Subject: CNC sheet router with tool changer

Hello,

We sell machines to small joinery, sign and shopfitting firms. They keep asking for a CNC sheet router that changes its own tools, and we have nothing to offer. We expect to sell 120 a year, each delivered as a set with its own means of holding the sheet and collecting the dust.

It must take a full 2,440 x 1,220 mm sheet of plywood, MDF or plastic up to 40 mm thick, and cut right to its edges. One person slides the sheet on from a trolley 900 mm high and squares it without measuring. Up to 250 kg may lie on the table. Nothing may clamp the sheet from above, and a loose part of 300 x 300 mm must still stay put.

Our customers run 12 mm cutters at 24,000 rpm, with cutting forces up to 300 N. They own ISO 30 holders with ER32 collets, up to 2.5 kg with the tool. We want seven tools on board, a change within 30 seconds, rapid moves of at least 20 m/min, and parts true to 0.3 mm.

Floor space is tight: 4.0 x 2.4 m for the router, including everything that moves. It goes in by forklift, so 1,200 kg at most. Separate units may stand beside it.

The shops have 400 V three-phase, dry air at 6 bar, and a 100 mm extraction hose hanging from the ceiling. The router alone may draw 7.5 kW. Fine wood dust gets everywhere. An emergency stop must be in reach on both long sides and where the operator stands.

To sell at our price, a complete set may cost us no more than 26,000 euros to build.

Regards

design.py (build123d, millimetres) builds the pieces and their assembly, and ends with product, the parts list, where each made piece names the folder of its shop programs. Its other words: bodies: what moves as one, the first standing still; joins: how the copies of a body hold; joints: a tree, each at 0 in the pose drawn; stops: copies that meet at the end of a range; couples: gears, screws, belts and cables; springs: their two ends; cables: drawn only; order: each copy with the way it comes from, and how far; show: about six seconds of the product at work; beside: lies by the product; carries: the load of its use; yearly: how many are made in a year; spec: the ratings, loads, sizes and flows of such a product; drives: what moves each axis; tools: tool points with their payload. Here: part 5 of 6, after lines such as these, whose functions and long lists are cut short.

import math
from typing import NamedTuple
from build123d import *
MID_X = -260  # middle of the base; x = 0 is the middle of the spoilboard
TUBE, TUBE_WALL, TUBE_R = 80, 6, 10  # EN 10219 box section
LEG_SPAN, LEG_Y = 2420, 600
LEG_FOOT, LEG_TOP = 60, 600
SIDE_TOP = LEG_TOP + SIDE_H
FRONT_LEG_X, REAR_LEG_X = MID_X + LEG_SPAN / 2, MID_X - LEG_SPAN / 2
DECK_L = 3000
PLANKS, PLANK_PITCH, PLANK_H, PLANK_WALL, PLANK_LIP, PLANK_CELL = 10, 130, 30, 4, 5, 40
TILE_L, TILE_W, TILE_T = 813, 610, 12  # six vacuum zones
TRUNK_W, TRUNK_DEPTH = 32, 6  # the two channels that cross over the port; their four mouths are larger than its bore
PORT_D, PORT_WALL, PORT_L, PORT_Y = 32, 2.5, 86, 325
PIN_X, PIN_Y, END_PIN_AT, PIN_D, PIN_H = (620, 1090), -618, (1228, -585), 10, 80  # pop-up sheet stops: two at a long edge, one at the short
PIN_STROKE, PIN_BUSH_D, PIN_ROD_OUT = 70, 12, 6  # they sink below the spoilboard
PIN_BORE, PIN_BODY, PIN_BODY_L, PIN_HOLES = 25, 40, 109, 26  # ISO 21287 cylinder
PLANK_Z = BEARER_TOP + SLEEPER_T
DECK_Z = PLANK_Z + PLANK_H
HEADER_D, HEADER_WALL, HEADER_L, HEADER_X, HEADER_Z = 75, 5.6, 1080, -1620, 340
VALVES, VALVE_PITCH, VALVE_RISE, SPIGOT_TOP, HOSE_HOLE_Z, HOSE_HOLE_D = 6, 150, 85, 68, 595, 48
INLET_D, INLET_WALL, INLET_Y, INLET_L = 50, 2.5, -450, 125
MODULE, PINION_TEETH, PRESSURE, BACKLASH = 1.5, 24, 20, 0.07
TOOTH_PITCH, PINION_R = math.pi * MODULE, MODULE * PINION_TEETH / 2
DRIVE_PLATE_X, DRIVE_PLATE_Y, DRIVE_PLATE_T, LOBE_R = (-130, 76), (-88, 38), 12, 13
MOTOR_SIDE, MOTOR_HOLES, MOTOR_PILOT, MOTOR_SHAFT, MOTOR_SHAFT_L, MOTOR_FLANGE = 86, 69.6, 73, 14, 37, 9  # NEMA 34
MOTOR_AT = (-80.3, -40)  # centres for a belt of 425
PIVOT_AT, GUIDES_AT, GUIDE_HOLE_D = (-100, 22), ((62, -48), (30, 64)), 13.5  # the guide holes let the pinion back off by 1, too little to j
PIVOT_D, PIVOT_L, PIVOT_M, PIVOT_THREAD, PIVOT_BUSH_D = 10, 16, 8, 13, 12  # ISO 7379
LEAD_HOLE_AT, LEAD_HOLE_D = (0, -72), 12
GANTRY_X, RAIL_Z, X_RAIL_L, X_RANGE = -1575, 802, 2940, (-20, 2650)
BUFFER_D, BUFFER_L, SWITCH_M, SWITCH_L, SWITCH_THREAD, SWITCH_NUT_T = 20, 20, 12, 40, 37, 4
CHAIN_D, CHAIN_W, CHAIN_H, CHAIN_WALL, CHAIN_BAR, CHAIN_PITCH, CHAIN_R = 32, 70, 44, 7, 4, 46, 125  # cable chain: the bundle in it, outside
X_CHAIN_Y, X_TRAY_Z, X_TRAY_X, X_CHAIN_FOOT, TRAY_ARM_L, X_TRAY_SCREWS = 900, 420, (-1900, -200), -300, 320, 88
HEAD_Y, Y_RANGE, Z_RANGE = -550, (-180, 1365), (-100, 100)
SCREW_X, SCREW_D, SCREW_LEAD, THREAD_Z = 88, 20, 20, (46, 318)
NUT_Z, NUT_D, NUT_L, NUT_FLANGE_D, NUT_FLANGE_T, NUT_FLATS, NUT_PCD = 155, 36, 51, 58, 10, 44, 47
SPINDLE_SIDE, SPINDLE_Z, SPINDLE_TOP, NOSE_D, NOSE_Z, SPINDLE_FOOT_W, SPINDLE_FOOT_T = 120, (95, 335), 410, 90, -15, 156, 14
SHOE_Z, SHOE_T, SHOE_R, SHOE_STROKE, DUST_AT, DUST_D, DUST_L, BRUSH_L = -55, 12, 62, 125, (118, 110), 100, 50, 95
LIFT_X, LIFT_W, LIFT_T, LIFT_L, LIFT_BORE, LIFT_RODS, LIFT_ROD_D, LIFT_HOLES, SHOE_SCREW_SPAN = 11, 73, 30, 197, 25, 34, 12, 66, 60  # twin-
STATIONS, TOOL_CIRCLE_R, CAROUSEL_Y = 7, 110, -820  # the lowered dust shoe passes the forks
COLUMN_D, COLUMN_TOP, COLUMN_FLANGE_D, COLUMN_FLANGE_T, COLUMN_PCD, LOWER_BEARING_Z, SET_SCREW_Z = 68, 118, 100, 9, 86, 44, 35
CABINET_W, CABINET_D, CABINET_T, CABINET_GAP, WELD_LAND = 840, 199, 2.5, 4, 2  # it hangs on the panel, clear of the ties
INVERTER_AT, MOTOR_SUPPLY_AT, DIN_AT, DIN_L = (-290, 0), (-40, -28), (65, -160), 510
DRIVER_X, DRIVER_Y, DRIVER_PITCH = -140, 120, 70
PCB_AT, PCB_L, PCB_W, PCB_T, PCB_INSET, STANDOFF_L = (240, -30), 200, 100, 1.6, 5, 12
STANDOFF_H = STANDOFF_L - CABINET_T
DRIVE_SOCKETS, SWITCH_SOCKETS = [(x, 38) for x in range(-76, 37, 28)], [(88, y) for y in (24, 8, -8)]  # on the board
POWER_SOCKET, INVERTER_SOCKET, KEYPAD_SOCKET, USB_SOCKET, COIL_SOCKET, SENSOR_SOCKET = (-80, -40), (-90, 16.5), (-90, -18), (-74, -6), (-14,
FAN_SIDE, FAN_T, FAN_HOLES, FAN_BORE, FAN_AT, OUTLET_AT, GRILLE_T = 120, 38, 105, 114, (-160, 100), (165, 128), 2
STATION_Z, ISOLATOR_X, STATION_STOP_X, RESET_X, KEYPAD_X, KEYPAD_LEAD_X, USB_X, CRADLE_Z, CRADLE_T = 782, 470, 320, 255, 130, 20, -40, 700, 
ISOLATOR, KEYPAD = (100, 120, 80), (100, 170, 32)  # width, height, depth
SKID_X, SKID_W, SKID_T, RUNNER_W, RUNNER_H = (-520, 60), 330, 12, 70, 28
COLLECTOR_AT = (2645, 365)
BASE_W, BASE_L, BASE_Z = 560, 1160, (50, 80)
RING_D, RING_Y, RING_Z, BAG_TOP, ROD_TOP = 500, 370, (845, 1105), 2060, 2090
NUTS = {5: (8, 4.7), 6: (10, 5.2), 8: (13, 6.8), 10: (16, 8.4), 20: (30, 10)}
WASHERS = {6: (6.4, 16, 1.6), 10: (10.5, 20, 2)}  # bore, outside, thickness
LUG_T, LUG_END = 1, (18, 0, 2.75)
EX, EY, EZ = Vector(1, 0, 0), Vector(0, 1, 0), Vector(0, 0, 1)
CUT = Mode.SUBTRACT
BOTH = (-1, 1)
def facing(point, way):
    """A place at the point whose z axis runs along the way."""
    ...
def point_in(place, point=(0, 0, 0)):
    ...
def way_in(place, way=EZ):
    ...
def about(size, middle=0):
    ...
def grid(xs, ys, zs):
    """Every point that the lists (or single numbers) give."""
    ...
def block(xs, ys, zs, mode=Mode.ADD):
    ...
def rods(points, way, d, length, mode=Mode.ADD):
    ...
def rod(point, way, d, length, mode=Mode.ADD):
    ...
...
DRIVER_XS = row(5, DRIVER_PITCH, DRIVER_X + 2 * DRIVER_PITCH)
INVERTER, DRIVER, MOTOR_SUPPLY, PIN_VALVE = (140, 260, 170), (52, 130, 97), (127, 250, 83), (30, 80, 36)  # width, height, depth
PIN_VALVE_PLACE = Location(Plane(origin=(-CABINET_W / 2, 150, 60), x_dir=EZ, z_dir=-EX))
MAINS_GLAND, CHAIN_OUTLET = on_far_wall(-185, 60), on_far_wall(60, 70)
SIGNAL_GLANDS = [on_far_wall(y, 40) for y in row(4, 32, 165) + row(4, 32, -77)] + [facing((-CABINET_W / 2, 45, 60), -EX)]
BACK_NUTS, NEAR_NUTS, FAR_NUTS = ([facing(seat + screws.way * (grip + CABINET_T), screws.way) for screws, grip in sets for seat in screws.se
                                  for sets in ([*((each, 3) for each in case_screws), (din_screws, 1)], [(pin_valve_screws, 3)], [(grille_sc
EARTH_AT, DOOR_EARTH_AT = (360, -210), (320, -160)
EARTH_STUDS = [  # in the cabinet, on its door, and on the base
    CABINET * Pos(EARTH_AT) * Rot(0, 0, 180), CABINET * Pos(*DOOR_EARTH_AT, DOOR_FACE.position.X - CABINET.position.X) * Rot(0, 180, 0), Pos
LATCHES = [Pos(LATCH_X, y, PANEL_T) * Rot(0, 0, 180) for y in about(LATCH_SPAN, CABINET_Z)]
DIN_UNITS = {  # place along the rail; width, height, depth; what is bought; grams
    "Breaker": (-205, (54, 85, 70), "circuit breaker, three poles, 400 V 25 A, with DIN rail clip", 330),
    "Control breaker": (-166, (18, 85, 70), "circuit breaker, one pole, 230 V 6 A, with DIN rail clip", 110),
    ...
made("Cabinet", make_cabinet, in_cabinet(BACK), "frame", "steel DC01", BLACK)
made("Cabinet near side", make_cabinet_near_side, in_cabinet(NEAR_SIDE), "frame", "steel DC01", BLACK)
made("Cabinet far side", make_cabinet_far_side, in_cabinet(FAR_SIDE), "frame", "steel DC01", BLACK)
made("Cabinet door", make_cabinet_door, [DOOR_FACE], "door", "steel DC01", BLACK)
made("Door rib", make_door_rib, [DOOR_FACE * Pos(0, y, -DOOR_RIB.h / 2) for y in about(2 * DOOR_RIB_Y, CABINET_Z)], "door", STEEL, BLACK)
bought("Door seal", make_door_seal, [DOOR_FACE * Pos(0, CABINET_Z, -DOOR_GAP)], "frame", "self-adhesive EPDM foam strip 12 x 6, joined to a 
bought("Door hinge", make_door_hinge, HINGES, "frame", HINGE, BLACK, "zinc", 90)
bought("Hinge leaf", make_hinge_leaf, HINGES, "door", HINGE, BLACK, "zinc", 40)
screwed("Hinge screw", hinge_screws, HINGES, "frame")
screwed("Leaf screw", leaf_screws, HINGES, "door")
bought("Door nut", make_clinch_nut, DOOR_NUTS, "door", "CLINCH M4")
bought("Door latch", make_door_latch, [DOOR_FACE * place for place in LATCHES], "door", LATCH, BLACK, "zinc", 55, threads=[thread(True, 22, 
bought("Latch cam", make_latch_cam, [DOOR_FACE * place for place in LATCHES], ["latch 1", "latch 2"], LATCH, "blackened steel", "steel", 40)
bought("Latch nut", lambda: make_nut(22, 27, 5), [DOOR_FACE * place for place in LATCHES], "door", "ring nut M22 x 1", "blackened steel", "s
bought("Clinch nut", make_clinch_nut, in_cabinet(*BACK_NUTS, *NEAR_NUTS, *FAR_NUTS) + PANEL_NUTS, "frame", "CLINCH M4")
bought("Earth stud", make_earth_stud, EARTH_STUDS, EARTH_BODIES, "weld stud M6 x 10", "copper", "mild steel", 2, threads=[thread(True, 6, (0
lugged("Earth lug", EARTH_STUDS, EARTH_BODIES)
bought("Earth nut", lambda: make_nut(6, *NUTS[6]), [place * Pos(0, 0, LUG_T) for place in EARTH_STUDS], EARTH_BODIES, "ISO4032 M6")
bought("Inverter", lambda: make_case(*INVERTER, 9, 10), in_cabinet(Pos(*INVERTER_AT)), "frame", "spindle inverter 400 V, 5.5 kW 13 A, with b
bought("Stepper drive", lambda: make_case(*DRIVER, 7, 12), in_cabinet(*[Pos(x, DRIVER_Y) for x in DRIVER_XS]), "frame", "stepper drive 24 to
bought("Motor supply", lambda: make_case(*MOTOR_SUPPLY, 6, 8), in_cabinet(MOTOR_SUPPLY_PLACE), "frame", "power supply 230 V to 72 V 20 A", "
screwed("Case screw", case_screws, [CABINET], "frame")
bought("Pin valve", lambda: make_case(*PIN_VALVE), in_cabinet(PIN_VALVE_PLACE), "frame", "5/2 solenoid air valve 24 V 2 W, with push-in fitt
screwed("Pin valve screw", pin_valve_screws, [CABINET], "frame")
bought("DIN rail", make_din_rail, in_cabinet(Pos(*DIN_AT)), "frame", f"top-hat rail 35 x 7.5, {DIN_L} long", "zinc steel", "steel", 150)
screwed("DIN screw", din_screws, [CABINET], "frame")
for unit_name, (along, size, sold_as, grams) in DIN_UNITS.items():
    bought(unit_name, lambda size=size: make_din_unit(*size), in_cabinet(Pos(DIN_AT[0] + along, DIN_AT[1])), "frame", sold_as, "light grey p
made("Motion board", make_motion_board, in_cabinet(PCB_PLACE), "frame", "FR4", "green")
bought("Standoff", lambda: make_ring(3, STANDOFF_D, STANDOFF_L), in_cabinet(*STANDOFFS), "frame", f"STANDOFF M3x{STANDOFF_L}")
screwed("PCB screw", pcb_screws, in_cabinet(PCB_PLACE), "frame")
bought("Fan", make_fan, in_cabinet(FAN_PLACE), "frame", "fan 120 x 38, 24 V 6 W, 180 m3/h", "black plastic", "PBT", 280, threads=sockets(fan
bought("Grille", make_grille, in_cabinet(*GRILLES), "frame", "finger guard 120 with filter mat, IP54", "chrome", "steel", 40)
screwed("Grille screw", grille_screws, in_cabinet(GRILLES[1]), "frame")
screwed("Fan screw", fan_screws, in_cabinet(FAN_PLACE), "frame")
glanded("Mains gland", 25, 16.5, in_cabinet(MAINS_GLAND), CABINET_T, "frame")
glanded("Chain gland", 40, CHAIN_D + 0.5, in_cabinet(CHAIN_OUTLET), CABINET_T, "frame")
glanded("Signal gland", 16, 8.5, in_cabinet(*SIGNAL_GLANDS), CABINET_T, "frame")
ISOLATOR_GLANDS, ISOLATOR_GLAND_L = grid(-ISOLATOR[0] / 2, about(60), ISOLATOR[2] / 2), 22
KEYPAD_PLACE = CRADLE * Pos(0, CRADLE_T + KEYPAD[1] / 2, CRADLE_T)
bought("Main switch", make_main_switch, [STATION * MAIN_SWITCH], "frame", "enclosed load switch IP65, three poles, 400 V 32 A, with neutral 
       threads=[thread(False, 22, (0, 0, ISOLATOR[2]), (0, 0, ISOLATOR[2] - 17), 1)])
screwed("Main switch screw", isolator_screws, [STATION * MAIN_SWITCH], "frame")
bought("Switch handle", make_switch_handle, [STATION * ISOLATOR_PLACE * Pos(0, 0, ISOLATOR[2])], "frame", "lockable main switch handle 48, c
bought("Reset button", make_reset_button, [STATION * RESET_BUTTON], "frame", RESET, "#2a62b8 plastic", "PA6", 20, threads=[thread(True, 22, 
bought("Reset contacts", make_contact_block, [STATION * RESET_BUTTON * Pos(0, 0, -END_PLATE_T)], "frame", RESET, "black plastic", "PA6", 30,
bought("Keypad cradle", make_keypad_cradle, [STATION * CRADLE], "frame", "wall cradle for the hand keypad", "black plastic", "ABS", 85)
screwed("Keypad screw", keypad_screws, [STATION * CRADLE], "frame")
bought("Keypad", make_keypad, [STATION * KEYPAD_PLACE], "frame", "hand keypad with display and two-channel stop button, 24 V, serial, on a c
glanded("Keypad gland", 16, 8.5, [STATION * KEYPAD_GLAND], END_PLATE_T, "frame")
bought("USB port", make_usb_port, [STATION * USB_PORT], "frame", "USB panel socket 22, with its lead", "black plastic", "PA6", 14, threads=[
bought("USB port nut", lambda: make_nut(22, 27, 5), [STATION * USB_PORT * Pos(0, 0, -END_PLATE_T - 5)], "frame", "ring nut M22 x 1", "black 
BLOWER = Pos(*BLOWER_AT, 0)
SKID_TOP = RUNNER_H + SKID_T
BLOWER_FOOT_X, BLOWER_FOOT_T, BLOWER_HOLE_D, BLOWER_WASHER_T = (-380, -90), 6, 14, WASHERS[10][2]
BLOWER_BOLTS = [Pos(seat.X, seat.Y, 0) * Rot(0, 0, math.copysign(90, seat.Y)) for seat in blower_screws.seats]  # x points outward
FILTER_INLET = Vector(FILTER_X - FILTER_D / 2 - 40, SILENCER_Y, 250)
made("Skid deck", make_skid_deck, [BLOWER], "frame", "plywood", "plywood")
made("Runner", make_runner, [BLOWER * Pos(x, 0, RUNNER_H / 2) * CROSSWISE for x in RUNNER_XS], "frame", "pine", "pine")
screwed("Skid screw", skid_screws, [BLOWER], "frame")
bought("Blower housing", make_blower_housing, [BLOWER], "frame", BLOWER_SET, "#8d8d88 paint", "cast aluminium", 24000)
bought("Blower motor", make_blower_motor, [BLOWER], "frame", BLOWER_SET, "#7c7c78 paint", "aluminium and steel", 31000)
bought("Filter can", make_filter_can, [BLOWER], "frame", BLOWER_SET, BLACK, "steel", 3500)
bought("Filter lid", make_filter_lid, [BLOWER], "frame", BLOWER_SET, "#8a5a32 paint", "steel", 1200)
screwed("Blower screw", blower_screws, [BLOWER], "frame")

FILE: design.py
bought("Blower washer", lambda: make_ring(*WASHERS[10]), [BLOWER * bolt * Pos(0, 0, z) for z in (RUNNER_H - BLOWER_WASHER_T, SKID_TOP + BLOWER_FOOT_T) for bolt in BLOWER_BOLTS], "frame", "ISO7089 M10")
bought("Blower nut", lambda: make_nut(10, *NUTS[10]), [BLOWER * bolt * Pos(0, 0, SKID_TOP + BLOWER_FOOT_T + BLOWER_WASHER_T) for bolt in BLOWER_BOLTS], "frame", "ISO4032 M10")
cuffed("Filter cuff", INLET_D, [BLOWER * facing(FILTER_INLET, EX)])


# ---------------------------------------------------------------- Dust collector

COLLECTOR = Pos(*COLLECTOR_AT, 0)
RING_X, CLOTH_T, SEAM_D, SEAM_TURN, BAND_W = -35, 3, 9, -40, 28
RINGS = [Pos(RING_X, y, 0) for y in about(2 * RING_Y)]
FILTER_BAG = [(RING_Z[1], 0, 243, 243), (1280, 8, 212, 225), (1520, 36, 168, 195), (1760, 44, 142, 160), (1900, 52, 92, 100), (BAG_TOP, 60, 8, 8)]  # z, lean, half sizes: it hangs slack; without its creases
CHIP_BAG = [(BASE_Z[1], 0, 205, 205), (115, 0, 238, 245), (220, 0, 250, 256), (450, 0, 248, 250), (700, 0, 245, 245), (RING_Z[0], 0, 243, 243)]


def make_collector_frame():
    """Base, fan, duct, the two separator rings and their stays."""
    r = RING_D / 2
    with BuildPart() as stand:
        block(about(BASE_W), about(BASE_L), BASE_Z)
        fillet(stand.edges().filter_by(Axis.Z), 25)
        for place in RINGS:
            rim = [(r + 4, 0), (r + 4, 10), (r + 2, 12), (r + 2, 12 + BAND_W), (r + 5, 15 + BAND_W), (r, 20 + BAND_W)]  # the lip, the band that holds the bag, and a bead
            turn([(0, RING_Z[0]), *((x, RING_Z[0] + z) for x, z in rim), *((x, RING_Z[1] - z) for x, z in rim[::-1]), (0, RING_Z[1])], place)
        block((RING_X - 170, RING_X + 60), about(2 * RING_Y), (RING_Z[0] + 40, RING_Z[1] - 40))  # duct between the rings
        block((RING_X - 170, RING_X - 50), about(110), (BASE_Z[1], RING_Z[0] + 40))
        rod((RING_X - 170, -55, 300), EY, 330, 110)  # fan scroll
        rods(grid(RING_X - 250, 0, about(DUST_D + 10, 290)), -EX, DUST_D, 250)  # its two inlets
        rods(grid(RING_X - 500, 0, about(DUST_D + 10, 290)), EX, DUST_D - 4, 150, CUT)
        rods([point_in(place, (0, 0, RING_Z[0])) for place in RINGS], EZ, RING_D - 24, RING_Z[1] - RING_Z[0], CUT)
        for y in about(2 * RING_Y):
            rod((RING_X + r + 16, y, BASE_Z[1]), EZ, 20, RING_Z[1] - BASE_Z[1])
            block((RING_X + r - 10, RING_X + r + 16), about(16, y), (RING_Z[0] + 30, RING_Z[1] - 30))
    return stand.part


def make_bag_rod():
    with BuildPart() as hanger:
        rod((0, 0, 0), EZ, 16, ROD_TOP - RING_Z[1])
        rod((0, 0, ROD_TOP - RING_Z[1] - 14), -EY, 10, 30)
    return hanger.part


def bag(rows, seams=()):
    with BuildPart() as cloth:
        for turned in map(math.radians, seams):
            for z, lean, a, b in rows:
                with BuildSketch(Plane.XY.offset(z)):
                    with Locations((lean + a * math.cos(turned), b * math.sin(turned))):
                        Circle(SEAM_D / 2)
            loft()
        for less, mode in ((0, Mode.ADD), (CLOTH_T, CUT)):
            for z, lean, a, b in rows:
                with BuildSketch(Plane.XY.offset(z)):
                    with Locations((lean, 0)):
                        Ellipse(a - less, b + 0.5 - less)
            loft(mode=mode)
    return cloth.part


def make_filter_bag():
    return bag(FILTER_BAG, (SEAM_TURN, SEAM_TURN + 180))


def make_chip_bag():
    return bag(CHIP_BAG)


def make_castor():
    with BuildPart() as castor:
        rod((0, -10, 22), EY, 44, 20)
        block(about(36), about(30), (20, BASE_Z[0]))
    return castor.part


COLLECTOR_SET = "twin-bag dust collector 2.2 kW 400 V, two inlets 100"
GREEN, WHITE = "#0c5a49 paint", "#efedea plastic"
bought("Collector frame", make_collector_frame, [COLLECTOR], "frame", COLLECTOR_SET, GREEN, "steel", 60000)
bought("Bag rod", make_bag_rod, [COLLECTOR * place * Pos(RING_D / 2 + 16, 0, RING_Z[1]) for place in RINGS], "frame", COLLECTOR_SET, GREEN, "steel", 600)
bought("Filter bag", make_filter_bag, [COLLECTOR * place for place in RINGS], "frame", COLLECTOR_SET, WHITE, "polyester", 700)
bought("Chip bag", make_chip_bag, [COLLECTOR * place for place in RINGS], "frame", COLLECTOR_SET, WHITE, "polyester", 500)
bought("Castor", make_castor, [COLLECTOR * Pos(point) for point in grid(about(BASE_W - 90), about(BASE_L - 90), 0)], "frame", COLLECTOR_SET, "black plastic", "steel and PA6", 350)

# ---------------------------------------------------------------- Names of copies


def every(name, share=0, shares=1):
    """The names of a piece's copies, or of those in one of several equal sub-assemblies."""
    count = len(PARTS[name][1]) // shares
    return [f"{name}-{share * count + k + 1}" for k in range(count)]


def place_of(copy):
    name, number = copy.rsplit("-", 1)
    return PARTS[name][1][int(number) - 1]


def numbers(vector):
    return [round(value, 4) + 0.0 for value in vector]


# ---------------------------------------------------------------- Joins


def paired(first, second, how):
    """Joins each copy of the first piece to its share of the second."""
    ones, others = every(first), every(second)
    return [[one, others[k * len(others) // len(ones)], how] for k, one in enumerate(ones)]


def welded(piece, *others):
    return [[piece, other, "weld"] for other in others]


PLANK_COPIES = sorted(every("Plank") + every("Port plank") + every("Edge plank"), key=lambda copy: place_of(copy).position.Y)
GROMMET_WALLS = {"Lead": "Drive plate", "Inlet": "Near end plate", "Hose": "Far panel", "Beam": "Beam", "Switch": "Carriage plate", "Tray": "Carousel tray"}
DOWEL_SEATS = {"Truck": "Truck", "Cap": "Upright plate", "Beam": "Far cap", "Saddle": "Carriage plate", "Riser": "Carriage plate", "Top plate": "Carriage plate", "Spindle": "Spindle body"}
CLINCH_WALLS = [wall for wall, nuts in (("Cabinet-1", BACK_NUTS), ("Cabinet near side-1", NEAR_NUTS), ("Cabinet far side-1", FAR_NUTS), ("Near panel-1", PANEL_NUTS)) for _ in nuts]
JOINS = [
    *welded("Side beam-1", "Leg-1", "Leg-3", "Post-1", "End tie-2", "End tie-4", "Beam cap-1", "Beam cap-4", *every("Bearer")),
    *welded("Side beam-2", "Leg-2", "Leg-4", "Post-2", "End tie-2", "End tie-4", "Beam cap-2", "Beam cap-3", *every("Bearer")),
    *welded("Low rail-1", "Leg-1", "Leg-3", "Post-1", "Middle tie-1"),
    *welded("Low rail-2", "Leg-2", "Leg-4", "Post-2", "Middle tie-1"),
    *welded("End tie-1", "Leg-1", "Leg-2"),
    *welded("End tie-3", "Leg-3", "Leg-4"),
    *welded("Rail pad-1", *every("Bearer")),
    *welded("Rail pad-2", *every("Bearer")),
    *paired("Datum strip", "Rail pad", "weld"),  # through its holes only
    *welded("Tray arm-1", "Leg-4"),
    *welded("Tray arm-2", "Post-2"),
    *paired("Foot plate", "Leg", "weld"),
    *([cap, plank_copy, "glue"] for cap, plank_copy in zip(every("Plank cap"), PLANK_COPIES + PLANK_COPIES[::-1])),
    *paired("Zone port", "Grid tile", "glue"),
    *(join for fitting in ("Header inlet", "Header cap", "Zone valve", "Vacuum gauge") for join in paired(fitting, "Header", "glue")),
    *paired("Saddle clip", "Header", "clamp"),
    *paired("Port cuff", "Zone port", "clamp"),
    *paired("Valve cuff", "Zone valve", "clamp"),
    *paired("Inlet cuff", "Header inlet", "clamp"),
    *paired("Filter cuff", "Filter can", "clamp"),
    *(join for grommet, wall in GROMMET_WALLS.items() for join in paired(f"{grommet} grommet", wall, "snap")),
    *welded("Cabinet-1", "Cabinet near side-1", "Cabinet far side-1"),  # unbroken seams, dust-tight
    *welded("Near panel-1", "Cabinet-1", "Cabinet near side-1", "Cabinet far side-1"),
    *paired("Door rib", "Cabinet door", "weld"),
    *paired("Door seal", "Near panel", "glue"),
    *paired("Door nut", "Cabinet door", "press"),
    *([nut, wall, "press"] for nut, wall in zip(every("Clinch nut"), CLINCH_WALLS)),
    *paired("Keypad", "Keypad cradle", "rests"),
    *paired("Standoff", "Cabinet", "press"),
    *([stud, base, "weld"] for stud, base in zip(every("Earth stud"), ("Cabinet-1", "Cabinet door-1", "End tie-1"))),
    *(join for dowel, seat in DOWEL_SEATS.items() for join in paired(f"{dowel} dowel", seat, "press")),
    *([dowel, "Truck-1", "press"] for dowel in every("Carousel dowel")),
    *paired("Pivot bush", "Drive plate", "press"),
    *paired("Pin bush", "Edge plank", "press"),
    *paired("Pinion bearing", "Pinion housing", "press"),
    *paired("Pinion race", "Pinion", "press"),
    *paired("Floating race", "Ball screw", "press"),
    *paired("Column bearing", "Column", "press"),
    *paired("Column race", "Arbor", "press"),
    ["Holder-1", "Spindle shaft-1", "clamp"],
    *paired("Cutter", "Holder", "clamp"),  # in the collet
    *paired("Holder", "Fork", "snap")[1:],
    *paired("Dust port", "Dust shoe", "glue"),
    *paired("Brush", "Dust shoe", "glue"),
    *paired("Guard lid", "Guard", "glue"),
    *(join for unit_name in DIN_UNITS for join in paired(unit_name, "DIN rail", "clamp")),
]


# ---------------------------------------------------------------- Axes


def joint(name, kind, on, moves, place, way=EZ, span=None, **more):
    return {"name": name, "type": kind, "on": on, "moves": moves, "at": numbers(place.position), "axis": numbers(way_in(place, way)), **({"range": list(span)} if span else {}), **more}


def ends(name, span, low, high):
    return [{"joint": name, "at": at, "between": list(pair)} for at, pair in zip(span, (low, high))]


QUARTER_TURN = (0, 90)
MESH_SWING = (  # from the edge of a guide hole to where the pinion lies on both flanks
    -math.floor(100 * math.degrees((GUIDE_HOLE_D - PIVOT_D) / 2 / math.dist(PIVOT_AT, GUIDES_AT[0]))) / 100, round(math.degrees(BACKLASH / math.tan(math.radians(PRESSURE)) / -PIVOT_AT[0]), 2))
RACK_AXES = [("x", EX, "X rack-1"), ("x", EX, "X rack-2"), ("y", EY, "Y rack-1")]
JOINTS = [
    joint("x", "slide", "frame", "gantry", Pos(GANTRY_X, 0, RAIL_Z), EX, X_RANGE, after=dict.fromkeys(POP_UPS, -PIN_STROKE)),  # the stop pins sink before the gantry travels
    joint("y", "slide", "gantry", "carriage", HEAD, EY, Y_RANGE, after={"z": Z_RANGE[1], "shoe": SHOE_STROKE}),  # tool and shoe rise to pass over the carousel
    joint("z", "slide", "carriage", "slide", HEAD * Pos(SCREW_X, 0, NUT_Z), EZ, Z_RANGE, after={"shoe": SHOE_STROKE}),
    joint("spindle", "hinge", "slide", "spindle", TOOL),
    joint("shoe", "slide", "slide", "shoe", TOOL * Pos(LIFT_X, LIFT_Y, SPINDLE_Z[0]), EZ, (0, SHOE_STROKE)),  # air lifts it for a tool change, and holds it down on its stop
    joint("magazine", "hinge", "gantry", "magazine", CAROUSEL * Pos(0, 0, COLUMN_TOP)),
    *(joint(name, "hinge", on, name, drive * Pos(*PIVOT_AT, DRIVE_PLATE_T / 2), EZ, MESH_SWING) for name, on, drive in zip(SWINGS, CARRIERS, DRIVES)),  # the spring keeps each pinion in its rack
    *(joint(name, "hinge", on, name, drive) for name, on, drive in zip(PINIONS, SWINGS, DRIVES)),
    *(joint(name, "hinge", on, name, drive * Pos(*MOTOR_AT)) for name, on, drive in zip(ROTORS, SWINGS, DRIVES)),
    *(joint(name, "slide", "frame", name, pin * Pos(0, 0, -PLANK_H), EZ, (-PIN_STROKE, 0)) for name, pin in zip(POP_UPS, PINS)),
    joint("z screw", "hinge", "carriage", "z screw", HEAD * Pos(SCREW_X, 0, SUPPORT_Z)),
    joint("z rotor", "hinge", "carriage", "z rotor", HEAD * Z_MOTOR),
    *(joint(name, "hinge", "frame", name, place, -EX, QUARTER_TURN, holds_by=[f"Valve handle-{k}", f"Zone valve-{k}"]) for k, (name, place) in enumerate(zip(ZONES, ZONE_VALVES), 1)),
    joint("air lever", "hinge", "frame", "air lever", AIR_LEVER, EX, QUARTER_TURN, holds_by=["Air lever-1", "Air regulator-1"]),
    joint("door", "hinge", "frame", "door", HINGES[0], EZ, QUARTER_TURN, after={"latch 1": 90, "latch 2": 90}, holds_by=["Latch cam-1", "Near panel-1"]),
    *(joint(f"latch {k}", "hinge", "door", f"latch {k}", DOOR_FACE * place, EZ, QUARTER_TURN, holds_by=[f"Latch cam-{k}", f"Door latch-{k}"]) for k, place in enumerate(LATCHES, 1)),
]
STOPS = [
    *ends("x", X_RANGE, ("Truck-1", "X buffer-1"), ("Truck-1", "X buffer-3")),
    *ends("y", Y_RANGE, ("Y stop-3", "Y buffer-1"), ("Y stop-3", "Y buffer-2")),
    *ends("z", Z_RANGE, ("Nut block-1", "Z buffer-1"), ("Nut block-1", "Z buffer-2")),
    *ends("shoe", (0, SHOE_STROKE), *[("Lift rods-1", "Lift cylinder-1")] * 2),
    *(stop for k, name in enumerate(ZONES, 1) for stop in ends(name, QUARTER_TURN, *[(f"Valve handle-{k}", f"Zone valve-{k}")] * 2)),
    *ends("air lever", QUARTER_TURN, *[("Air lever-1", "Air regulator-1")] * 2),
    *(stop for k, (name, (_, _, rack_copy)) in enumerate(zip(SWINGS, RACK_AXES), 1) for stop in ends(name, MESH_SWING, (f"Drive plate-{k}", f"Pivot screw-{3 * k - 1}"), (f"Pinion-{k}", rack_copy))),
    *(stop for k, name in enumerate(POP_UPS, 1) for stop in ends(name, (-PIN_STROKE, 0), *[(f"Pin rod-{k}", f"Pin cylinder-{k}")] * 2)),
    *ends("door", QUARTER_TURN, ("Cabinet door-1", "Door seal-1"), ("Hinge leaf-1", "Door hinge-1")),
    *(stop for k in (1, 2) for stop in ends(f"latch {k}", QUARTER_TURN, *[(f"Latch cam-{k}", f"Door latch-{k}")] * 2)),
]
SPRINGS = [{"copy": f"Mesh spring-{k}", "from": [carrier, numbers(point_in(drive, SPRING_ENDS[0]))], "to": [swing, numbers(point_in(drive, SPRING_ENDS[1]))]}
           for k, (carrier, swing, drive) in enumerate(zip(CARRIERS, SWINGS, DRIVES), 1)]
COUPLES = [
    *({"follows": name, "drive": axis, "ratio": round(math.degrees(way_in(drive, EX).dot(way) / PINION_R), 4), "between": [f"Pinion-{k}", rack_copy]}
      for k, (name, drive, (axis, way, rack_copy)) in enumerate(zip(PINIONS, DRIVES, RACK_AXES), 1)),
    *({"follows": rotor, "drive": name, "between": [f"Small pulley-{k}", f"Large pulley-{k}"], "belt": f"Drive belt-{k}"} for k, (rotor, name) in enumerate(zip(ROTORS, PINIONS), 1)),
    {"follows": "z screw", "drive": "z", "ratio": -360 / SCREW_LEAD, "between": ["Ball screw-1", "Ball nut-1"], "unit": True},
    {"follows": "z rotor", "drive": "z screw", "between": ["Z motor pulley-1", "Z screw pulley-1"], "belt": "Z belt-1"},
]

# A rack drive pushes with 3 N m at 885 rpm (6 N m at a creep) x 4 x 0.9 / 18 mm; X has two. The Z screw lifts with 1.5 N m at 1000 rpm (3.2 N m at a creep) x 2 pi x 0.85 / 20 mm.
# The shoe is lifted by 6 bar on two rings of 25 and 12, and driven down by 2 bar on both pistons (195 N, twice their seals' drag). A stop pin is drawn down by 6 bar on a ring of 25 and 10.
RACK_RATED, RACK_PEAK, RAPID = 600, 1200, 417
MOTORS = [
    *({"joint": axis, "by": [f"Drive motor-{k}", f"Drive rotor-{k}"], "rated": RACK_RATED, "peak": RACK_PEAK, "speed": RAPID} for k, (axis, _, _) in enumerate(RACK_AXES, 1)),
    {"joint": "z", "by": ["Z motor-1", "Z rotor-1"], "rated": 400, "peak": 850, "speed": 333, "brake": True},
    {"joint": "spindle", "by": ["Spindle body-1", "Spindle shaft-1"], "rated": 4.4, "peak": 5.3, "speed": 24000 * 6},
    {"joint": "magazine", "by": ["Gear motor-1", "Gear shaft-1"], "rated": 10, "peak": 20, "speed": 90},
    {"joint": "shoe", "by": ["Lift cylinder-1", "Lift rods-1"], "rated": 450, "peak": 450, "speed": 300},
    *({"joint": name, "by": [f"Pin cylinder-{k}", f"Pin rod-{k}"], "rated": 245, "peak": 245, "speed": 300} for k, name in enumerate(POP_UPS, 1)),
]


# ---------------------------------------------------------------- Order of assembly


def step(names, way=EZ, travel=60, **more):
    return {"put": names, "from": numbers(way), "travel": travel, **more}


def put(name, way=EZ, travel=60, share=0, shares=1, together=()):
    """Steps for a piece's copies, each along the way in its own frame; together names the other parts of a bought unit."""
    steps = {}
    for copy in every(name, share, shares):
        steps.setdefault(tuple(numbers(way_in(place_of(copy), way))), []).append(copy)
    return [step(names + [copy.replace(name, other) for copy in names for other in together], Vector(along), travel) for along, names in steps.items()]


def screw_in(*names, share=0, shares=1):
    return [each for name in names for each in put(name, EZ, 90 if name in ("X stop screw", "Truck screw") else 65, share, shares)]


def gland_in(name):
    return put(name, EZ, 30) + put(f"{name} nut", -EZ, 12)


def switch_in(name, way=-EZ):
    return put(name, way) + put(f"{name} nut", way, 45)


def chain_foot_in(axis):
    return put(f"{axis} chain foot") + screw_in(f"{axis} chain foot screw") + put(f"{axis} chain foot nut", EZ, 10)


def slot_nut_in(copy):
    return step([copy], EZ, 40, turn={"at": numbers(place_of(copy).position), "axis": numbers(EZ), "angle": 90})


def earth_on(k):
    return [each for name in ("Earth stud", "Earth lug", "Earth nut") for each in put(name, EZ, 15, k, len(EARTH_STUDS))]


def group(name, steps, way, travel):
    return [{"group": name, "steps": steps}, step([f"@{name}"], way, travel)]


def bearing_in(outer, inner, number, way, travel=20):
    return step([f"{outer}-{number}", f"{inner}-{number}"], way, travel)


def drive_unit(k):
    mine, out = {"share": k, "shares": len(DRIVES)}, way_in(DRIVES[k])
    unit = [
        *put("Drive plate", **mine), *put("Pivot bush", EZ, 15, **mine), *put("Lead grommet", **mine), *put("Motor nut", EZ, 10, **mine), *put("Pinion housing", -EZ, **mine), *screw_in("Housing screw", **mine),
        bearing_in("Pinion bearing", "Pinion race", 2 * k + 1, -out), bearing_in("Pinion bearing", "Pinion race", 2 * k + 2, out),
        *put("Pinion", -EZ, 160, **mine), *put("Pinion key", EX, 15, **mine), *put("Large pulley", **mine), *put("Large pulley screw", EZ, 150, **mine),
        *put("Drive motor", -EZ, together=["Drive rotor"], **mine), *screw_in("Motor screw", **mine), *put("Small pulley", **mine), *put("Small pulley screw", EZ, 100, **mine),
        {"put": [f"Drive belt-{k + 1}"], "in_place": "wound"}]  # the endless belt is slipped on while the motor stands slack
    under, over = (put("Pivot washer", EZ, 10, 2 * k + layer, 2 * len(DRIVES)) for layer in (0, 1))
    return [*under, *group(f"drive {k + 1}", unit, out, 140), *over, *screw_in("Pivot screw", **mine), *put("Spring anchor", **mine), *screw_in("Anchor screw", **mine),
            *put("Mesh spring", EZ, 10, **mine), *put("Spring washer", EZ, 10, **mine), {"put": [f"Spring bolt-{k + 1}"], "path": [numbers(way_in(DRIVES[k], EY) * 72), numbers(out * 150)]}]


def weld_side(k):
    return [step([f"Side beam-{k}"]), step([f"Leg-{k}", f"Leg-{k + 2}"], -EZ), step([f"Post-{k}"], -EZ), step([f"Low rail-{k}"], -EZ, 100)]


BASE_STEPS = [
    *weld_side(1), step(every("End tie") + ["Middle tie-1"], EY), *group("far side", weld_side(2), EY, 60),
    step(every("Bearer")), *put("Rail pad", EY), *put("Datum strip", EY), step(every("Tray arm"), EY), *put("Beam cap"), *put("Foot plate", -EZ), *earth_on(2),
    *(each for k in range(1, 5) for each in group(f"foot {k}", [step([f"Foot-{k}"]), step([f"Foot nut-{k}"], EZ, 90)], -EZ, 70))]
DIN_STEPS = [*put("DIN rail"), *(step([f"{unit_name}-1"], EY, DIN_L / 2 + size[0] / 2 + 2 - along) for unit_name, (along, size, _, _) in DIN_UNITS.items())]
CABINET_STEPS = [
    *put("Cabinet"), step(["Earth stud-1"], EX, 15), *put("Cabinet near side", -EZ), *put("Cabinet far side"), *put("Near panel"),
    *put("Clinch nut", EZ, 10), *put("Standoff", -EZ, 15), *gland_in("Signal gland"), *gland_in("Mains gland"), *put("Chain gland", EZ, 30),
    {"put": ["Chain gland nut-1"], "path": [numbers(-EY * 60), numbers(EX * CABINET_D)]}, *earth_on(0)[1:],
    {"put": ["Fan-1"], "path": [numbers(EY * 30), numbers(EX * CABINET_D)]}, *put("Grille"), *screw_in("Fan screw", "Grille screw"), *group("din rail", DIN_STEPS, EX, 210), *screw_in("DIN screw"),
    *put("Inverter", EZ, 210), *put("Stepper drive", EZ, 210), *put("Motor supply", EZ, 210), *screw_in("Case screw"),
    *put("Motion board", EZ, 200), *screw_in("PCB screw"), *put("Pin valve"), *screw_in("Pin valve screw"), *put("Door seal")]
DOOR_STEPS = [
    {"group": "door", "steps": [*put("Cabinet door"), *put("Door rib", -EZ), *earth_on(1), *put("Door nut", EZ, 10), *put("Door latch", -EZ, together=["Latch cam"]), *put("Latch nut", EZ, 15)]},
    {"put": ["@door"], "path": [numbers(EY * 17), numbers(EX * 60)]}, *put("Door hinge", EX, together=["Hinge leaf"]), *screw_in("Hinge screw", "Leaf screw")]
STATION_STEPS = [
    *put("Far end plate"), *put("Main switch"), *screw_in("Main switch screw"), *put("Switch handle", EZ, 20), *put("Stop button", EZ, 20, 2, 3), *put("Stop contacts", -EZ, 20, 2, 3),
    *put("Reset button", EZ, 20), *put("Reset contacts", -EZ, 20), *put("USB port", EZ, 30), *put("USB port nut", -EZ, 25), *gland_in("Keypad gland"), *put("Keypad cradle"), *screw_in("Keypad screw")]
HEADER_STEPS = [
    *put("Header"), step(["Saddle clip-1"], -EY, 280), step(["Saddle clip-2"], EY, 280), *put("Header cap"), *put("Header inlet"),
    *put("Zone valve", together=["Valve handle"]), *put("Valve cuff"), *put("Vacuum gauge"), step(["Far panel-1"], EX), *screw_in("Clip screw"), *put("Inlet cuff"), *put("Hose grommet", EZ, 10)]
DECK_STEPS = [
    *put("Sleeper"), *screw_in("Sleeper screw"), *(step([copy]) for copy in PLANK_COPIES[:0:-1]),
    *group("edge plank", [*put("Edge plank"), *put("Pin bush", EZ, 10), *put("Pin cylinder", -EZ, 90, together=["Pin rod"]), *screw_in("Pin screw"), *put("Stop pin")], EZ, 150), *screw_in("Plank screw"),
    *map(slot_nut_in, every("Slot nut")), *put("Plank cap", EZ, 10),
    *(step([copy]) for copy in every("Grid tile")), *screw_in("Tile screw"), *put("Zone port", EZ, 100), {"put": every("Port cuff"), "path": [[0, 0, -110], [-100, 0, 0], [0, 0, -300], [0, -1100, 0]]},
    *put("Zone cord"), *put("Spoilboard"), *screw_in("Board screw"),
    *put("Length pad"), *screw_in("Pad screw")]
UPRIGHT_STEPS = [
    *put("Truck", EY), *screw_in("Truck screw"), *put("Truck dowel"), *put("Upright plate", EY), *screw_in("Upright screw"), *put("Upright rib", EY),
    *put("Cap dowel", EZ, 20), *put("Near cap"), *put("Far cap"), *screw_in("Cap screw"), *put("Beam dowel", EZ, 20), *put("Carousel dowel", EZ, 20),
    *gland_in("Cap gland"), *put("Upright lug", EZ, 10), *screw_in("Upright earth screw")]
MAGAZINE_STEPS = [
    *put("Tool disc"), *put("Fork"), *screw_in("Fork screw"),
    *(each for k in range(2, STATIONS + 1) for each in group(f"tool {k}", [step([f"Holder-{k}"]), step([f"Cutter-{k}"], -EZ)], way_in(STATION_PLACES[k - 1], EX), 60))]
CAROUSEL_STEPS = [
    *put("Gear motor", -EZ, together=["Gear shaft"]), *screw_in("Gear screw"),
    *group("column", [*put("Column"), bearing_in("Column bearing", "Column race", 1, -EZ, 50), bearing_in("Column bearing", "Column race", 2, EZ), *put("Arbor", EZ, 110)], EZ, 60),
    *screw_in("Column screw", "Arbor set screw"), *put("Index switch", -EZ, 120), *put("Index switch nut", -EZ, 40), *put("Tray grommet", EZ, 20), *group("magazine", MAGAZINE_STEPS, EZ, 300), *screw_in("Disc screw"),
    step(["Guard-1"], -EY, 100), *screw_in("Guard screw"), *put("Guard lid")]
BEAM_STEPS = [
    *put("Beam"), *put("Y rail"), *screw_in("Y rail screw"), *(step([f"Y block-{k}", f"Y block-{k + 2}"], -EY, 520) for k in (2, 1)),
    *put("Y rack"), *screw_in("Y rack screw"), *put("Y chain tray", -EX), *screw_in("Y tray screw"), *chain_foot_in("Y"), *put("Beam end", EY), *screw_in("Beam end screw"),
    step(["Y stop-1", "Y stop-2"], EX), *screw_in("Y stop screw", share=0, shares=3), *screw_in("Y stop screw", share=1, shares=3), *put("Y buffer", EZ, 15), *switch_in("Y home switch", EZ)]
Z_DRIVE_STEPS = [
    *put("Top plate"), *put("Z motor", -EZ, together=["Z brake", "Z rotor"]), *screw_in("Z motor screw"), *put("Screw support", -EZ, together=["Support races"]), *screw_in("Support screw"),
    step(["Z buffer-2"], -EZ),
    *group("ball screw", [*put("Ball screw", together=["Ball nut"]), *put("Nut block", EZ, 250), *screw_in("Nut screw")], -EZ, 80),
    *put("Lock nut"), *put("Z motor pulley"), *put("Z screw pulley", -EZ), *screw_in("Z motor pulley screw", "Z screw pulley screw"), {"put": ["Z belt-1"], "in_place": "wound"}]  # slipped on likewise
HEAD_STEPS = [
    *group("carriage", [*put("Carriage plate"), step(["Y stop-3"], -EX), *screw_in("Y stop screw", share=2, shares=3), *put("Saddle dowel", EZ, 20), *put("Saddle", -EX), *screw_in("Saddle bolt")], EX, 140),
    *screw_in("Y block screw"), *put("Riser dowel", EZ, 20), *put("Top plate dowel", EZ, 20), *put("Switch grommet", EZ, 30),
    *put("Riser"), *switch_in("Z home switch"), *put("Z rail"), *screw_in("Z rail screw"), *(step([f"Z block-{k}", f"Z block-{k + 2}"], EZ, 300) for k in (1, 2)),
    *group("z drive", Z_DRIVE_STEPS, EZ, 420), *screw_in("Top plate screw"), *put("Belt guard", -EZ), *screw_in("Belt guard screw"),
    *put("Near wall", -EY), *group("y drive", [*put("Shelf"), *drive_unit(2)], -EX, 260), *gland_in("Head gland"), *put("Y chain driver"), *screw_in("Y chain driver screw"),
    *group("far wall", [*put("Far wall"), *put("Head box"), *screw_in("Head box screw"), *put("Head lug", EZ, 10), *screw_in("Head earth screw")], EY, 70), *screw_in("Wall screw"),
    *group("foot bearing", [*put("Foot block"), bearing_in("Floating bearing", "Floating race", 1, EZ), step(["Z buffer-1"])], -EZ, 30), *screw_in("Foot block screw"),
    *put("Z plate", EX), *screw_in("Z block screw", "Nut block screw"),
    *group("spindle", [*put("Spindle body", EX, together=["Spindle hood", "Spindle shaft"]), *put("Spindle dowel", EZ, 20)], EX, 60), *screw_in("Spindle screw"),
    *put("Valve block"), *screw_in("Valve screw"), *put("Lift cylinder", EY, together=["Lift rods"]), *screw_in("Lift screw"),
    *group("shoe", [*put("Dust shoe"), *put("Dust port")], -EZ, 25), *put("Shoe washer", -EZ, 10), *screw_in("Shoe screw"),
    {"put": ["Holder-1"], "path": [[0, 0, -115], [0, 300, 0]]}, {"put": ["Cutter-1"], "path": [[0, 0, -40], [0, 300, 0]]}, {"put": ["Brush-1"], "in_place": "wound"},  # the brush is a strip that is bent to the shoe
    *put("Near cheek", -EY), *put("Far cheek", EY), *screw_in("Cheek screw"),
    *group("lid", [*put("Head lid"), *gland_in("Lid gland")], EZ, 250), *screw_in("Lid screw")]
BLOWER_PARTS = ["Blower housing-1", "Blower motor-1", "Filter can-1", "Filter lid-1"]
COLLECTOR_PARTS = [copy for name in ("Collector frame", "Bag rod", "Filter bag", "Chip bag", "Castor") for copy in every(name)]
BLOWER_STEPS = [
    *put("Skid deck"), *put("Runner", -EZ), *screw_in("Skid screw"), step(BLOWER_PARTS), *put("Filter cuff", -EZ),
    *put("Blower washer", -EZ, 10, 0, 2), *put("Blower washer", EX, 40, 1, 2), *put("Blower nut", EX, 40), *screw_in("Blower screw")]
ORDER = [
    *BASE_STEPS, *group("cabinet", CABINET_STEPS, EX, 220), *group("header", HEADER_STEPS, -EX, 100), *screw_in("Panel screw"), *DOOR_STEPS,
    *DECK_STEPS, *put("X chain tray"), *screw_in("X tray screw"), *chain_foot_in("X"), *put("X rack"), *screw_in("X rack screw"), *put("X rail"), *screw_in("X rail screw"),
    step(["X block-1", "X block-4"], -EX, 300), step(["X block-2", "X block-3"], -EX, 150),
    *put("X stop", EY), *screw_in("X stop screw"), *put("X buffer", EZ, 15), *put("Switch arm"), *screw_in("Switch arm screw"), *switch_in("X home switch"),
    *put("Near end plate"), *group("station", STATION_STEPS, -EX, 60), *screw_in("End plate screw"), *put("Keypad", EY, 70),
    *put("Inlet grommet", EZ, 15), *put("Air regulator", EX, together=["Air lever"]), *screw_in("Regulator screw"), *put("Filter bowl", -EZ),
    *UPRIGHT_STEPS, *put("Carousel tray"), *screw_in("Carousel screw"), *group("beam", BEAM_STEPS, EZ, 60), *put("Beam screw", EZ, 480), *put("Beam grommet", EZ, 40),
    *drive_unit(0), *drive_unit(1), *put("Gantry box"), *screw_in("Box screw"),
    *group("near cover", [*put("Near cover"), *gland_in("Carousel gland"), *put("Stop button", EZ, 20, 0, 3), *put("Stop contacts", -EZ, 20, 0, 3)], -EY, 170),
    *group("far cover", [*put("Far cover"), *gland_in("Upright gland"), *put("Stop button", EZ, 20, 1, 3), *put("Stop contacts", -EZ, 20, 1, 3),
                         *put("X chain driver"), *screw_in("X chain driver screw"), *put("X chain driver nut", EZ, 10)], EY, 170),
    *screw_in("Cover screw"), *CAROUSEL_STEPS, *HEAD_STEPS, *group("blower", BLOWER_STEPS, EZ, 60), step(COLLECTOR_PARTS)]




def run(body, place, bend, *corners):
    """Points of a lead that lies on one body: it follows the corners and rounds each with the bend."""
    points, through = [point_in(place, corner) for corner in corners], []
    for k, (a, b) in enumerate(zip(points, points[1:])):
        way, first, last = (b - a).normalized(), k == 0, k == len(points) - 2
        cut = min(bend, (b - a).length / (1 if first or last else 2))
        start, end = a + way * cut * (not first), b - way * cut * (not last)
        through += [[body, numbers(point), numbers(way)] for point in [start] + [end] * ((end - start).length > 1)]
    return through


def held(body, place, point, way):
    """One point of a lead that hangs free on either side of it."""
    return [[body, numbers(point_in(place, point)), numbers(way_in(place, Vector(way).normalized()))]]


def cable(d, *legs, finish="black rubber"):
    return {"d": d, "finish": finish, "through": [point for leg in legs for point in leg]}


def lead(d, body, place, *corners, finish="black rubber"):
    return cable(d, run(body, place, 3.5 * d, *corners), finish=finish)


def jumper(d, a, b, level, finish="grey plastic"):
    """A lead in the cabinet from one terminal to another, over what lies between them."""
    return lead(d, "frame", CABINET, a, (*a[:2], level), (*b[:2], level), b, finish=finish)


def din(name, across=0, top=True):
    along, (_, h, d), *_ = DIN_UNITS[name]
    return DIN_AT[0] + along + across, DIN_AT[1] + (h - 12) / 2 * (1 if top else -1), d - 14


def on_board(x, y):
    return PCB_AT[0] + x, PCB_AT[1] + y, STANDOFF_H + PCB_T


def on_driver(k, y):
    return DRIVER_XS[k] + DRIVER[0] / 4, DRIVER_Y + y, DRIVER[2] + 10


def on_supply(x):
    return MOTOR_SUPPLY_AT[0] + x, MOTOR_SUPPLY_AT[1] + MOTOR_SUPPLY[0] / 4, MOTOR_SUPPLY[2] + 10


def to_inverter(d, terminal, x, level, finish="black rubber"):
    foot = INVERTER_AT[1] - INVERTER[1] / 2
    return lead(d, "frame", CABINET, terminal, (*terminal[:2], level), (INVERTER_AT[0] + x, foot - 45, level), (INVERTER_AT[0] + x, foot, level), finish=finish)


def to_cabinet(d, k, terminal, *corners, finish="black rubber", level=60):
    """A lead that runs under the deck to one of the cabinet's small glands."""
    gland = CABINET * SIGNAL_GLANDS[k]
    over_parts = [point_in(gland, (0, 0, -75)) + EX * (level - SIGNAL_GLANDS[k].position.Z)] * (level > 60)
    inside = [point_in(gland, (0, 0, 75)), point_in(gland, (0, 0, -45)), *over_parts, *(point_in(CABINET, point) for point in over(terminal, level))]
    return lead(d, "frame", WORLD, *corners, *inside, finish=finish)


def from_station(start, y):
    """The corners of a lead from behind the far end plate: under the bearers and over the rear tie to the cabinet."""
    low, high = SIDE_TOP - 20, SIDE_TOP + 22
    return [start, (STATION_DROP_X, start.Y, low), (STATION_DROP_X, y, low), *((REAR_LEG_X + x, y, z) for x, z in ((-170, low), (-60, high), (70, high), (210, low))), (720, y, low)]


def to_pin(k, z, across, finish):
    """A tube or lead from the pin valve to the cylinder of a stop pin."""
    x, y, start = PIN_X[k] - PIN_BODY / 2 / math.sqrt(2), PIN_Y + PIN_BODY / 2 / math.sqrt(2), point_in(CABINET * PIN_VALVE_PLACE, (across, 25, PIN_VALVE[2]))
    lane = TUBE / 2 + 18 - LEG_Y + across
    way = [(start.X, lane, SIDE_TOP + 20), (x - 70, lane, SIDE_TOP + 20)] if x > start.X else [(start.X, lane, SIDE_TOP - 14), (x - 70, lane, SIDE_TOP - 14)]
    return lead(4, "frame", WORLD, start, (start.X, lane, start.Z), *way, (x - 45, y + 45, z), (x, y, z), finish=finish)


def to_end_pin(z, across, finish):
    """The same to the pin at the short edge: over the tie, under the last bearer and up behind the end plate."""
    (x, y), start = END_PIN_AT, point_in(CABINET * PIN_VALVE_PLACE, (across, 25, PIN_VALVE[2]))
    lane, high, low = TUBE / 2 + 21 - LEG_Y + across, SIDE_TOP + 20, SIDE_TOP - 14
    return lead(4, "frame", WORLD, start, (start.X, lane, start.Z), (start.X, lane, high), (1030, lane, high), (1090, lane, low), (x, lane, low), (x, lane, z), (x, y + PIN_BODY / 2, z), finish=finish)


def from_lug(lug):
    """The first two corners of an earth wire."""
    return point_in(lug, LUG_END), point_in(lug, Vector(LUG_END) + EX * 22)


def earth_wire(body, lug, frame, *corners):
    return lead(4, body, WORLD, *from_lug(lug), *(point_in(frame, corner) for corner in corners), finish=EARTH)


def over(terminal, level):
    return (*terminal[:2], level), terminal


def motor_lead(k, frame, *corners):
    socket = Vector(MOTOR_AT[0] + MOTOR_SIDE / 2 + 3, MOTOR_AT[1] - 20, -100)
    swinging = run(SWINGS[k], DRIVES[k], 28, socket, (*LEAD_HOLE_AT, socket.Z), (*LEAD_HOLE_AT, 20))
    return cable(8, swinging, run(CARRIERS[k], WORLD, 28, *(point_in(DRIVES[k], (*LEAD_HOLE_AT, z)) for z in (40, 75)), *(point_in(frame, corner) for corner in corners)))


def chain_bend(body, driver, out):
    """A chain's bend, which begins so far out from its moving end."""
    way, top = way_in(driver), point_in(driver, (0, 0, out))
    return held(body, WORLD, top - EZ * 2 * CHAIN_R, way), held(body, WORLD, top + (way - EZ) * CHAIN_R, EZ), held(body, WORLD, top, -way)


def zone_hose(x, side, valve_y):
    port, y = Vector(x, side * PORT_Y, DECK_Z + TILE_T - TRUNK_DEPTH - PORT_L), side * valve_y
    drop = [(x, port.Y, SIDE_TOP - 40), (x - 400, y, HOSE_HOLE_Z + 55), (x - 800, y, HOSE_HOLE_Z)] if x > 0 else [(x, port.Y, HOSE_HOLE_Z), (x - 300, y, HOSE_HOLE_Z)]
    return lead(PORT_D, "frame", WORLD, port, *drop, (HEADER_X, y, HOSE_HOLE_Z), (HEADER_X, y, HEADER_Z + VALVE_RISE + SPIGOT_TOP), finish="dark grey plastic")


BOX_FOOT, BOX_TOP = (GANTRY_BOX.position.Z + end * BOX_H / 2 for end in BOTH)
HEAD_BOX_FACE, HEAD_BOX_END = HALF_W - BOX_D, HEAD_BOX.position.X + BOX_H / 2
STATION_DROP_X, SWITCH_TAIL = MID_X - DECK_L / 2 + 30, Vector(0, 0, 1.5 - SWITCH_L)
UNDER_DECK_Y, UNDER_DECK_Z, BEHIND_X = LEG_Y - 55, LEG_TOP - 10, MID_X - DECK_L / 2 - 35
BLUE, EARTH = "#2a62b8 plastic", "#7fb428 plastic"
AIR_DROP_X = MID_X + DECK_L / 2 - 30
AIR_WAY = ((AIR_DROP_X, 705), (1100, 705), (1030, 735), (800, 735), (730, 670), (730, 490))  # x, z: under the bearer, over the door and the tie
PIN_VALVE_FEED = point_in(CABINET * PIN_VALVE_PLACE, (0, -10, PIN_VALVE[2]))

# Supply: 400 V 3 phase with neutral, 25 A: mains cord > main switch at the operator's station > terminal row > breaker. With the switch off, nothing in the cabinet is live. Each lead holds all the cores of its load.
#   Earth: the terminal row's bar > a wire each to the cabinet, its door, the base, the inverter and both supplies, and by the chains and boxes to both uprights, the head, the spindle and, as a core of its lead, each motor.
#   400 V 13 A, 4 mm2: breaker > contactor > inverter > X chain > Y chain > spindle cable > spindle.
#   230 V 6 A: breaker > 4 mm2 > control breaker > control supply, and > terminal row > X chain > Y chain > fan lead > the spindle's fan (40 W), which runs while the main switch is on.
#   230 V 10 A: breaker > 4 mm2 > supply breaker > 1.5 mm2 > drive contactor > motor supply. Neutrals come from the terminal row's bar.
#   72 V 20 A: motor supply > 4 mm2 > five 6.3 A fuses > 1 mm2 > five stepper drives (7.2 A peak): near X, far X, Y (6 A), Z (5.5 A), carousel (2.8 A), each by the chains and its own lead.
#   24 V 5 A: control supply > motion board (2 A fuse), safety relay, cabinet fan; the board feeds the keypad.
#     The board's outputs switch the Z brake (0.5 A) and four air valves (tool release, taper air, dust shoe, stop pins), and give step and direction to the drives and speed to the inverter.
#     The brake's plus passes an instant contact of the safety relay; the release valve's plus passes the inverter's standstill contact.
#     Its inputs read the two X, the Y and the Z home switches, the index switch, the length pad, the safety relay, the spindle's clamped and released sensors, its heat switch in series with the air pressure switch,
#     the shoe's reed switch (up), the pins' three reed switches in series (down), the inverter's ready and at-speed contacts, and the five drives' alarm contacts in series.
#     Each is closed when all is well. The axes cut only with the spindle at speed and the pins down, and all stop when the inverter or a drive trips; a tool change waits for the shoe and the drawbar.
#   Four stop buttons (station, keypad, both uprights) lie in series in both channels of the safety relay. It drops the drive contactor and the brake at once, and opens the inverter's quick-stop input:
#     the inverter, still fed, brakes the spindle in 3 s, and a delayed contact drops its contactor after 5 s. Only the reset button, in series with both mirror contacts, closes the relay again.
# Air, 6 bar: regulator > pin valve > both sides of the stop pins' pistons, and > X chain > Y chain > valve block > tool release, taper purge and both sides of the shoe's pistons.
# Vacuum: spoilboard > tile > port > hose > zone valve > header > hose > filter > blower. The hoses and air tubes stand among the cables
# Blower and collector have their own starters on the wall. The 100 mm hose from the dust port to the collector hangs from the shop's ceiling, and is no part of the machine; the head leaves it a free way up, 125 across.
MAINS_OUT, MAINS_IN = (point_in(STATION * MAIN_SWITCH, point - EX * ISOLATOR_GLAND_L) for point in ISOLATOR_GLANDS[::-1])
CABLES = [
    lead(16, "frame", WORLD, MAINS_IN, (MAINS_IN.X, MAINS_IN.Y, 8), (MAINS_IN.X, 1250, 8)),
    lead(16, "frame", WORLD, MAINS_OUT, MAINS_OUT - EZ * 90, (STATION_DROP_X, MAINS_OUT.Y + 160, SIDE_TOP - 20), *from_station(MAINS_OUT, 470)[2:],
         *(point_in(CABINET * MAINS_GLAND, (0, 0, 100)) - EX * back for back in (130, 0)), *(point_in(CABINET, point) for point in ((370, -185, 60), (din("Terminal row", 65)[0], DIN_AT[1], 22)))),
    jumper(10, din("Terminal row", 56), din("Breaker"), 150),
    jumper(9, din("Breaker", 0, False), din("Contactor", 0, False), 125),
    jumper(5, din("Breaker", 16, False), din("Control breaker", 0, False), 95),
    jumper(5, din("Breaker", -16, False), din("Supply breaker", 0, False), 105),
    jumper(4, din("Control breaker"), din("Control supply", -14), 140),
    jumper(4, din("Control breaker"), din("Terminal row", -8), 128),  # the spindle's fan
    to_inverter(9, din("Contactor"), 45, 135),
    to_inverter(9, din("Terminal row", -56), 15, 160),
    to_inverter(6, on_board(*INVERTER_SOCKET), -15, 120),
    to_inverter(4, din("Terminal row", -24, False), -45, 150),
    to_inverter(4, din("Safety relay", 16), -30, 142),  # quick stop
    jumper(4, din("Supply breaker"), din("Drive contactor", -14), 105),
    jumper(4, din("Drive contactor"), on_supply(-24), 130),
    *(jumper(4, din("Terminal row", 8), terminal, 134, BLUE) for terminal in (on_supply(-17), din("Control supply", -2))),  # neutrals
    jumper(8, on_supply(17), din("Fuse row"), 140),
    *(jumper(6, din("Fuse row", 8 * k - 16, False), on_driver(k, -38), 135) for k in range(5)),
    *(jumper(5, on_board(*at), on_driver(k, 30), 150 + 4 * k) for k, at in enumerate(DRIVE_SOCKETS)),
    *(jumper(6, on_driver(k, -17), din("Terminal row", 16 * k - 40), 175 - 3 * k) for k in range(5)),
    jumper(4, din("Control supply", 8), on_board(*POWER_SOCKET), 120, "red plastic"),
    jumper(4, din("Control supply", -8), din("Safety relay"), 124, "red plastic"),
    *(jumper(5, din("Safety relay", across, False), din(name, 12, False), 128, "red plastic") for name, across in (("Contactor", -16), ("Drive contactor", -8))),  # coils and mirror contacts
    jumper(5, din("Safety relay", 8), din("Terminal row", -56, False), 140, "yellow plastic"),
    jumper(4, din("Safety relay", 8, False), din("Terminal row", -40, False), 130, "red plastic"),  # the brake's plus
    *(jumper(6, on_board(*at), din("Terminal row", across), 75) for at, across in ((COIL_SOCKET, -24), (SENSOR_SOCKET, 48))),

    lead(3, "frame", CABINET, (FAN_T - INSIDE_X, -212, 125), (din("Control supply")[0] - 8, -212, 125), din("Control supply", -8, False)),
    cable(6,
          held("frame", STATION * KEYPAD_PLACE, (0, -KEYPAD[1] / 2, 20), -EY), held("frame", STATION, ((KEYPAD_X + KEYPAD_LEAD_X) / 2, 250, 60), -EX),
          run("frame", STATION * KEYPAD_GLAND, 21, (0, -150, 70), (0, 0, 70), (0, 0, -30))),
    to_cabinet(6, 7, on_board(*KEYPAD_SOCKET), point_in(STATION * KEYPAD_GLAND, (0, 0, -30)), *from_station(point_in(STATION * KEYPAD_GLAND, (0, 0, -50)), 500), level=100),
    to_cabinet(4, 6, on_board(*USB_SOCKET), point_in(STATION * USB_PORT, (0, 0, -24)), *from_station(point_in(STATION * USB_PORT, (0, 0, -45)), 510), level=90),
    to_cabinet(6, 5, din("Terminal row", 24), *from_station(point_in(STATION * STATION_STOP, (0, -20, -38)), 520), finish="yellow plastic"),
    lead(4, "frame", STATION, *(point_in(place, (0, y, -38)) for place, y in ((RESET_BUTTON, -20), (RESET_BUTTON, -45), (STATION_STOP * Pos(-8, 0, 0), -45), (STATION_STOP * Pos(-8, 0, 0), -20))), finish="yellow plastic"),
    jumper(4, on_board(*KEYPAD_SOCKET), din("Terminal row", 16), 85, "yellow plastic"),  # the cores of the keypad's stop button
    *(to_cabinet(4, k, on_board(*SWITCH_SOCKETS[k]), tail, (BEHIND_X, tail.Y, tail.Z), (BEHIND_X, tail.Y, SIDE_TOP), (BEHIND_X, side * (LEG_Y + 50), UNDER_DECK_Z),
                 (REAR_LEG_X + 90, side * (LEG_Y + 50), UNDER_DECK_Z), (REAR_LEG_X + 90, side * UNDER_DECK_Y, UNDER_DECK_Z), (700, side * UNDER_DECK_Y, UNDER_DECK_Z), *[(700, 495, 540)] * (side < 0))
      for k, side in enumerate(BOTH) for tail in [point_in(SWITCH_ARMS[k] * X_SWITCH, SWITCH_TAIL)]),
    to_cabinet(4, 2, on_board(*SWITCH_SOCKETS[2]), LENGTH_PAD.position, point_in(LENGTH_PAD, (0, 0, -19)), point_in(LENGTH_PAD, (-16, 9, -19)), (BEHIND_X, LENGTH_PAD.position.Y + 9, DECK_Z - 19), (BEHIND_X, LEG_Y + 50, UNDER_DECK_Z - 8),
               (REAR_LEG_X + 90, LEG_Y + 50, UNDER_DECK_Z - 8), (REAR_LEG_X + 90, UNDER_DECK_Y, UNDER_DECK_Z - 8), (700, UNDER_DECK_Y, UNDER_DECK_Z - 8)),
    to_cabinet(4, 3, din("Terminal row", 56, False), *(point_in(REGULATOR, (AIR_AXIS_X, 10, z)) for z in (22, PRESSURE_LEAD_AT[1] - REGULATOR.position.Z)), (REGULATOR.position.X + AIR_AXIS_X, *PRESSURE_LEAD_AT),
               (AIR_DROP_X, *PRESSURE_LEAD_AT), *((x, PRESSURE_LEAD_AT[0], z) for x, z in AIR_WAY[:-1]), (730, 495, 670)),
    lead(8, "frame", WORLD, point_in(REGULATOR, (AIR_AXIS_X, 88, 0)), (REGULATOR.position.X + AIR_AXIS_X, *AIR_LINE_AT), (AIR_DROP_X, *AIR_LINE_AT),  # the air tube joins the X chain at its fixed end
         *((x, AIR_LINE_AT[0], z) for x, z in AIR_WAY), (170, 520, 490), (-90, X_CHAIN_Y - 21, X_TRAY_Z + 14), (X_CHAIN_FOOT - 10, X_CHAIN_Y - 21, X_TRAY_Z + 14), finish="black plastic"),
    lead(6, "frame", WORLD, (AIR_WAY[-1][0], AIR_LINE_AT[0], PIN_VALVE_FEED.Z), (PIN_VALVE_FEED.X, AIR_LINE_AT[0], PIN_VALVE_FEED.Z), PIN_VALVE_FEED, finish="black plastic"),  # its branch to the pin valve
    *(tube for down, across, finish in ((10, -8, BLUE), (PIN_BODY_L - 10, 0, BLUE), (PIN_BODY_L - 22, 8, "black rubber"))  # both ports and the reed switch
      for tube in (to_pin(0, PLANK_Z - down, across, finish), to_pin(1, PLANK_Z - down, across, finish), to_end_pin(PLANK_Z - down, across, finish))),
    lead(6, "frame", CABINET, *(point_in(PIN_VALVE_PLACE, (0, -28, z)) for z in (PIN_VALVE[2], 65)), point_in(SIGNAL_GLANDS[-1], (0, 0, 65)), point_in(SIGNAL_GLANDS[-1], (0, 0, -50)),
         (-370, -190, 175), *over(din("Terminal row", -8, False), 175)),
    *(jumper(4, din("Terminal row", 32), terminal, 146, EARTH) for terminal in (on_supply(-10), din("Control supply", 14))),
    to_inverter(5, din("Terminal row", 8, False), 60, 168, EARTH),
    earth_wire("frame", EARTH_STUDS[0], CABINET, (EARTH_AT[0] - 40, EARTH_AT[1], 65), *over(din("Terminal row", 40, False), 65)),
    cable(4, run("door", WORLD, 14, *from_lug(EARTH_STUDS[1])), held("frame", CABINET, (200, -100, 150), (-1, 1, -1)), held("frame", CABINET, (130, -130, 110), -EY),  # slack for the open door
          run("frame", CABINET, 14, (170, -205, 90), *over(din("Terminal row", 24, False), 90)), finish=EARTH),
    to_cabinet(4, 4, din("Terminal row", 32, False), point_in(EARTH_STUDS[2], LUG_END), point_in(EARTH_STUDS[2], Vector(LUG_END) + EX * 100), finish=EARTH),
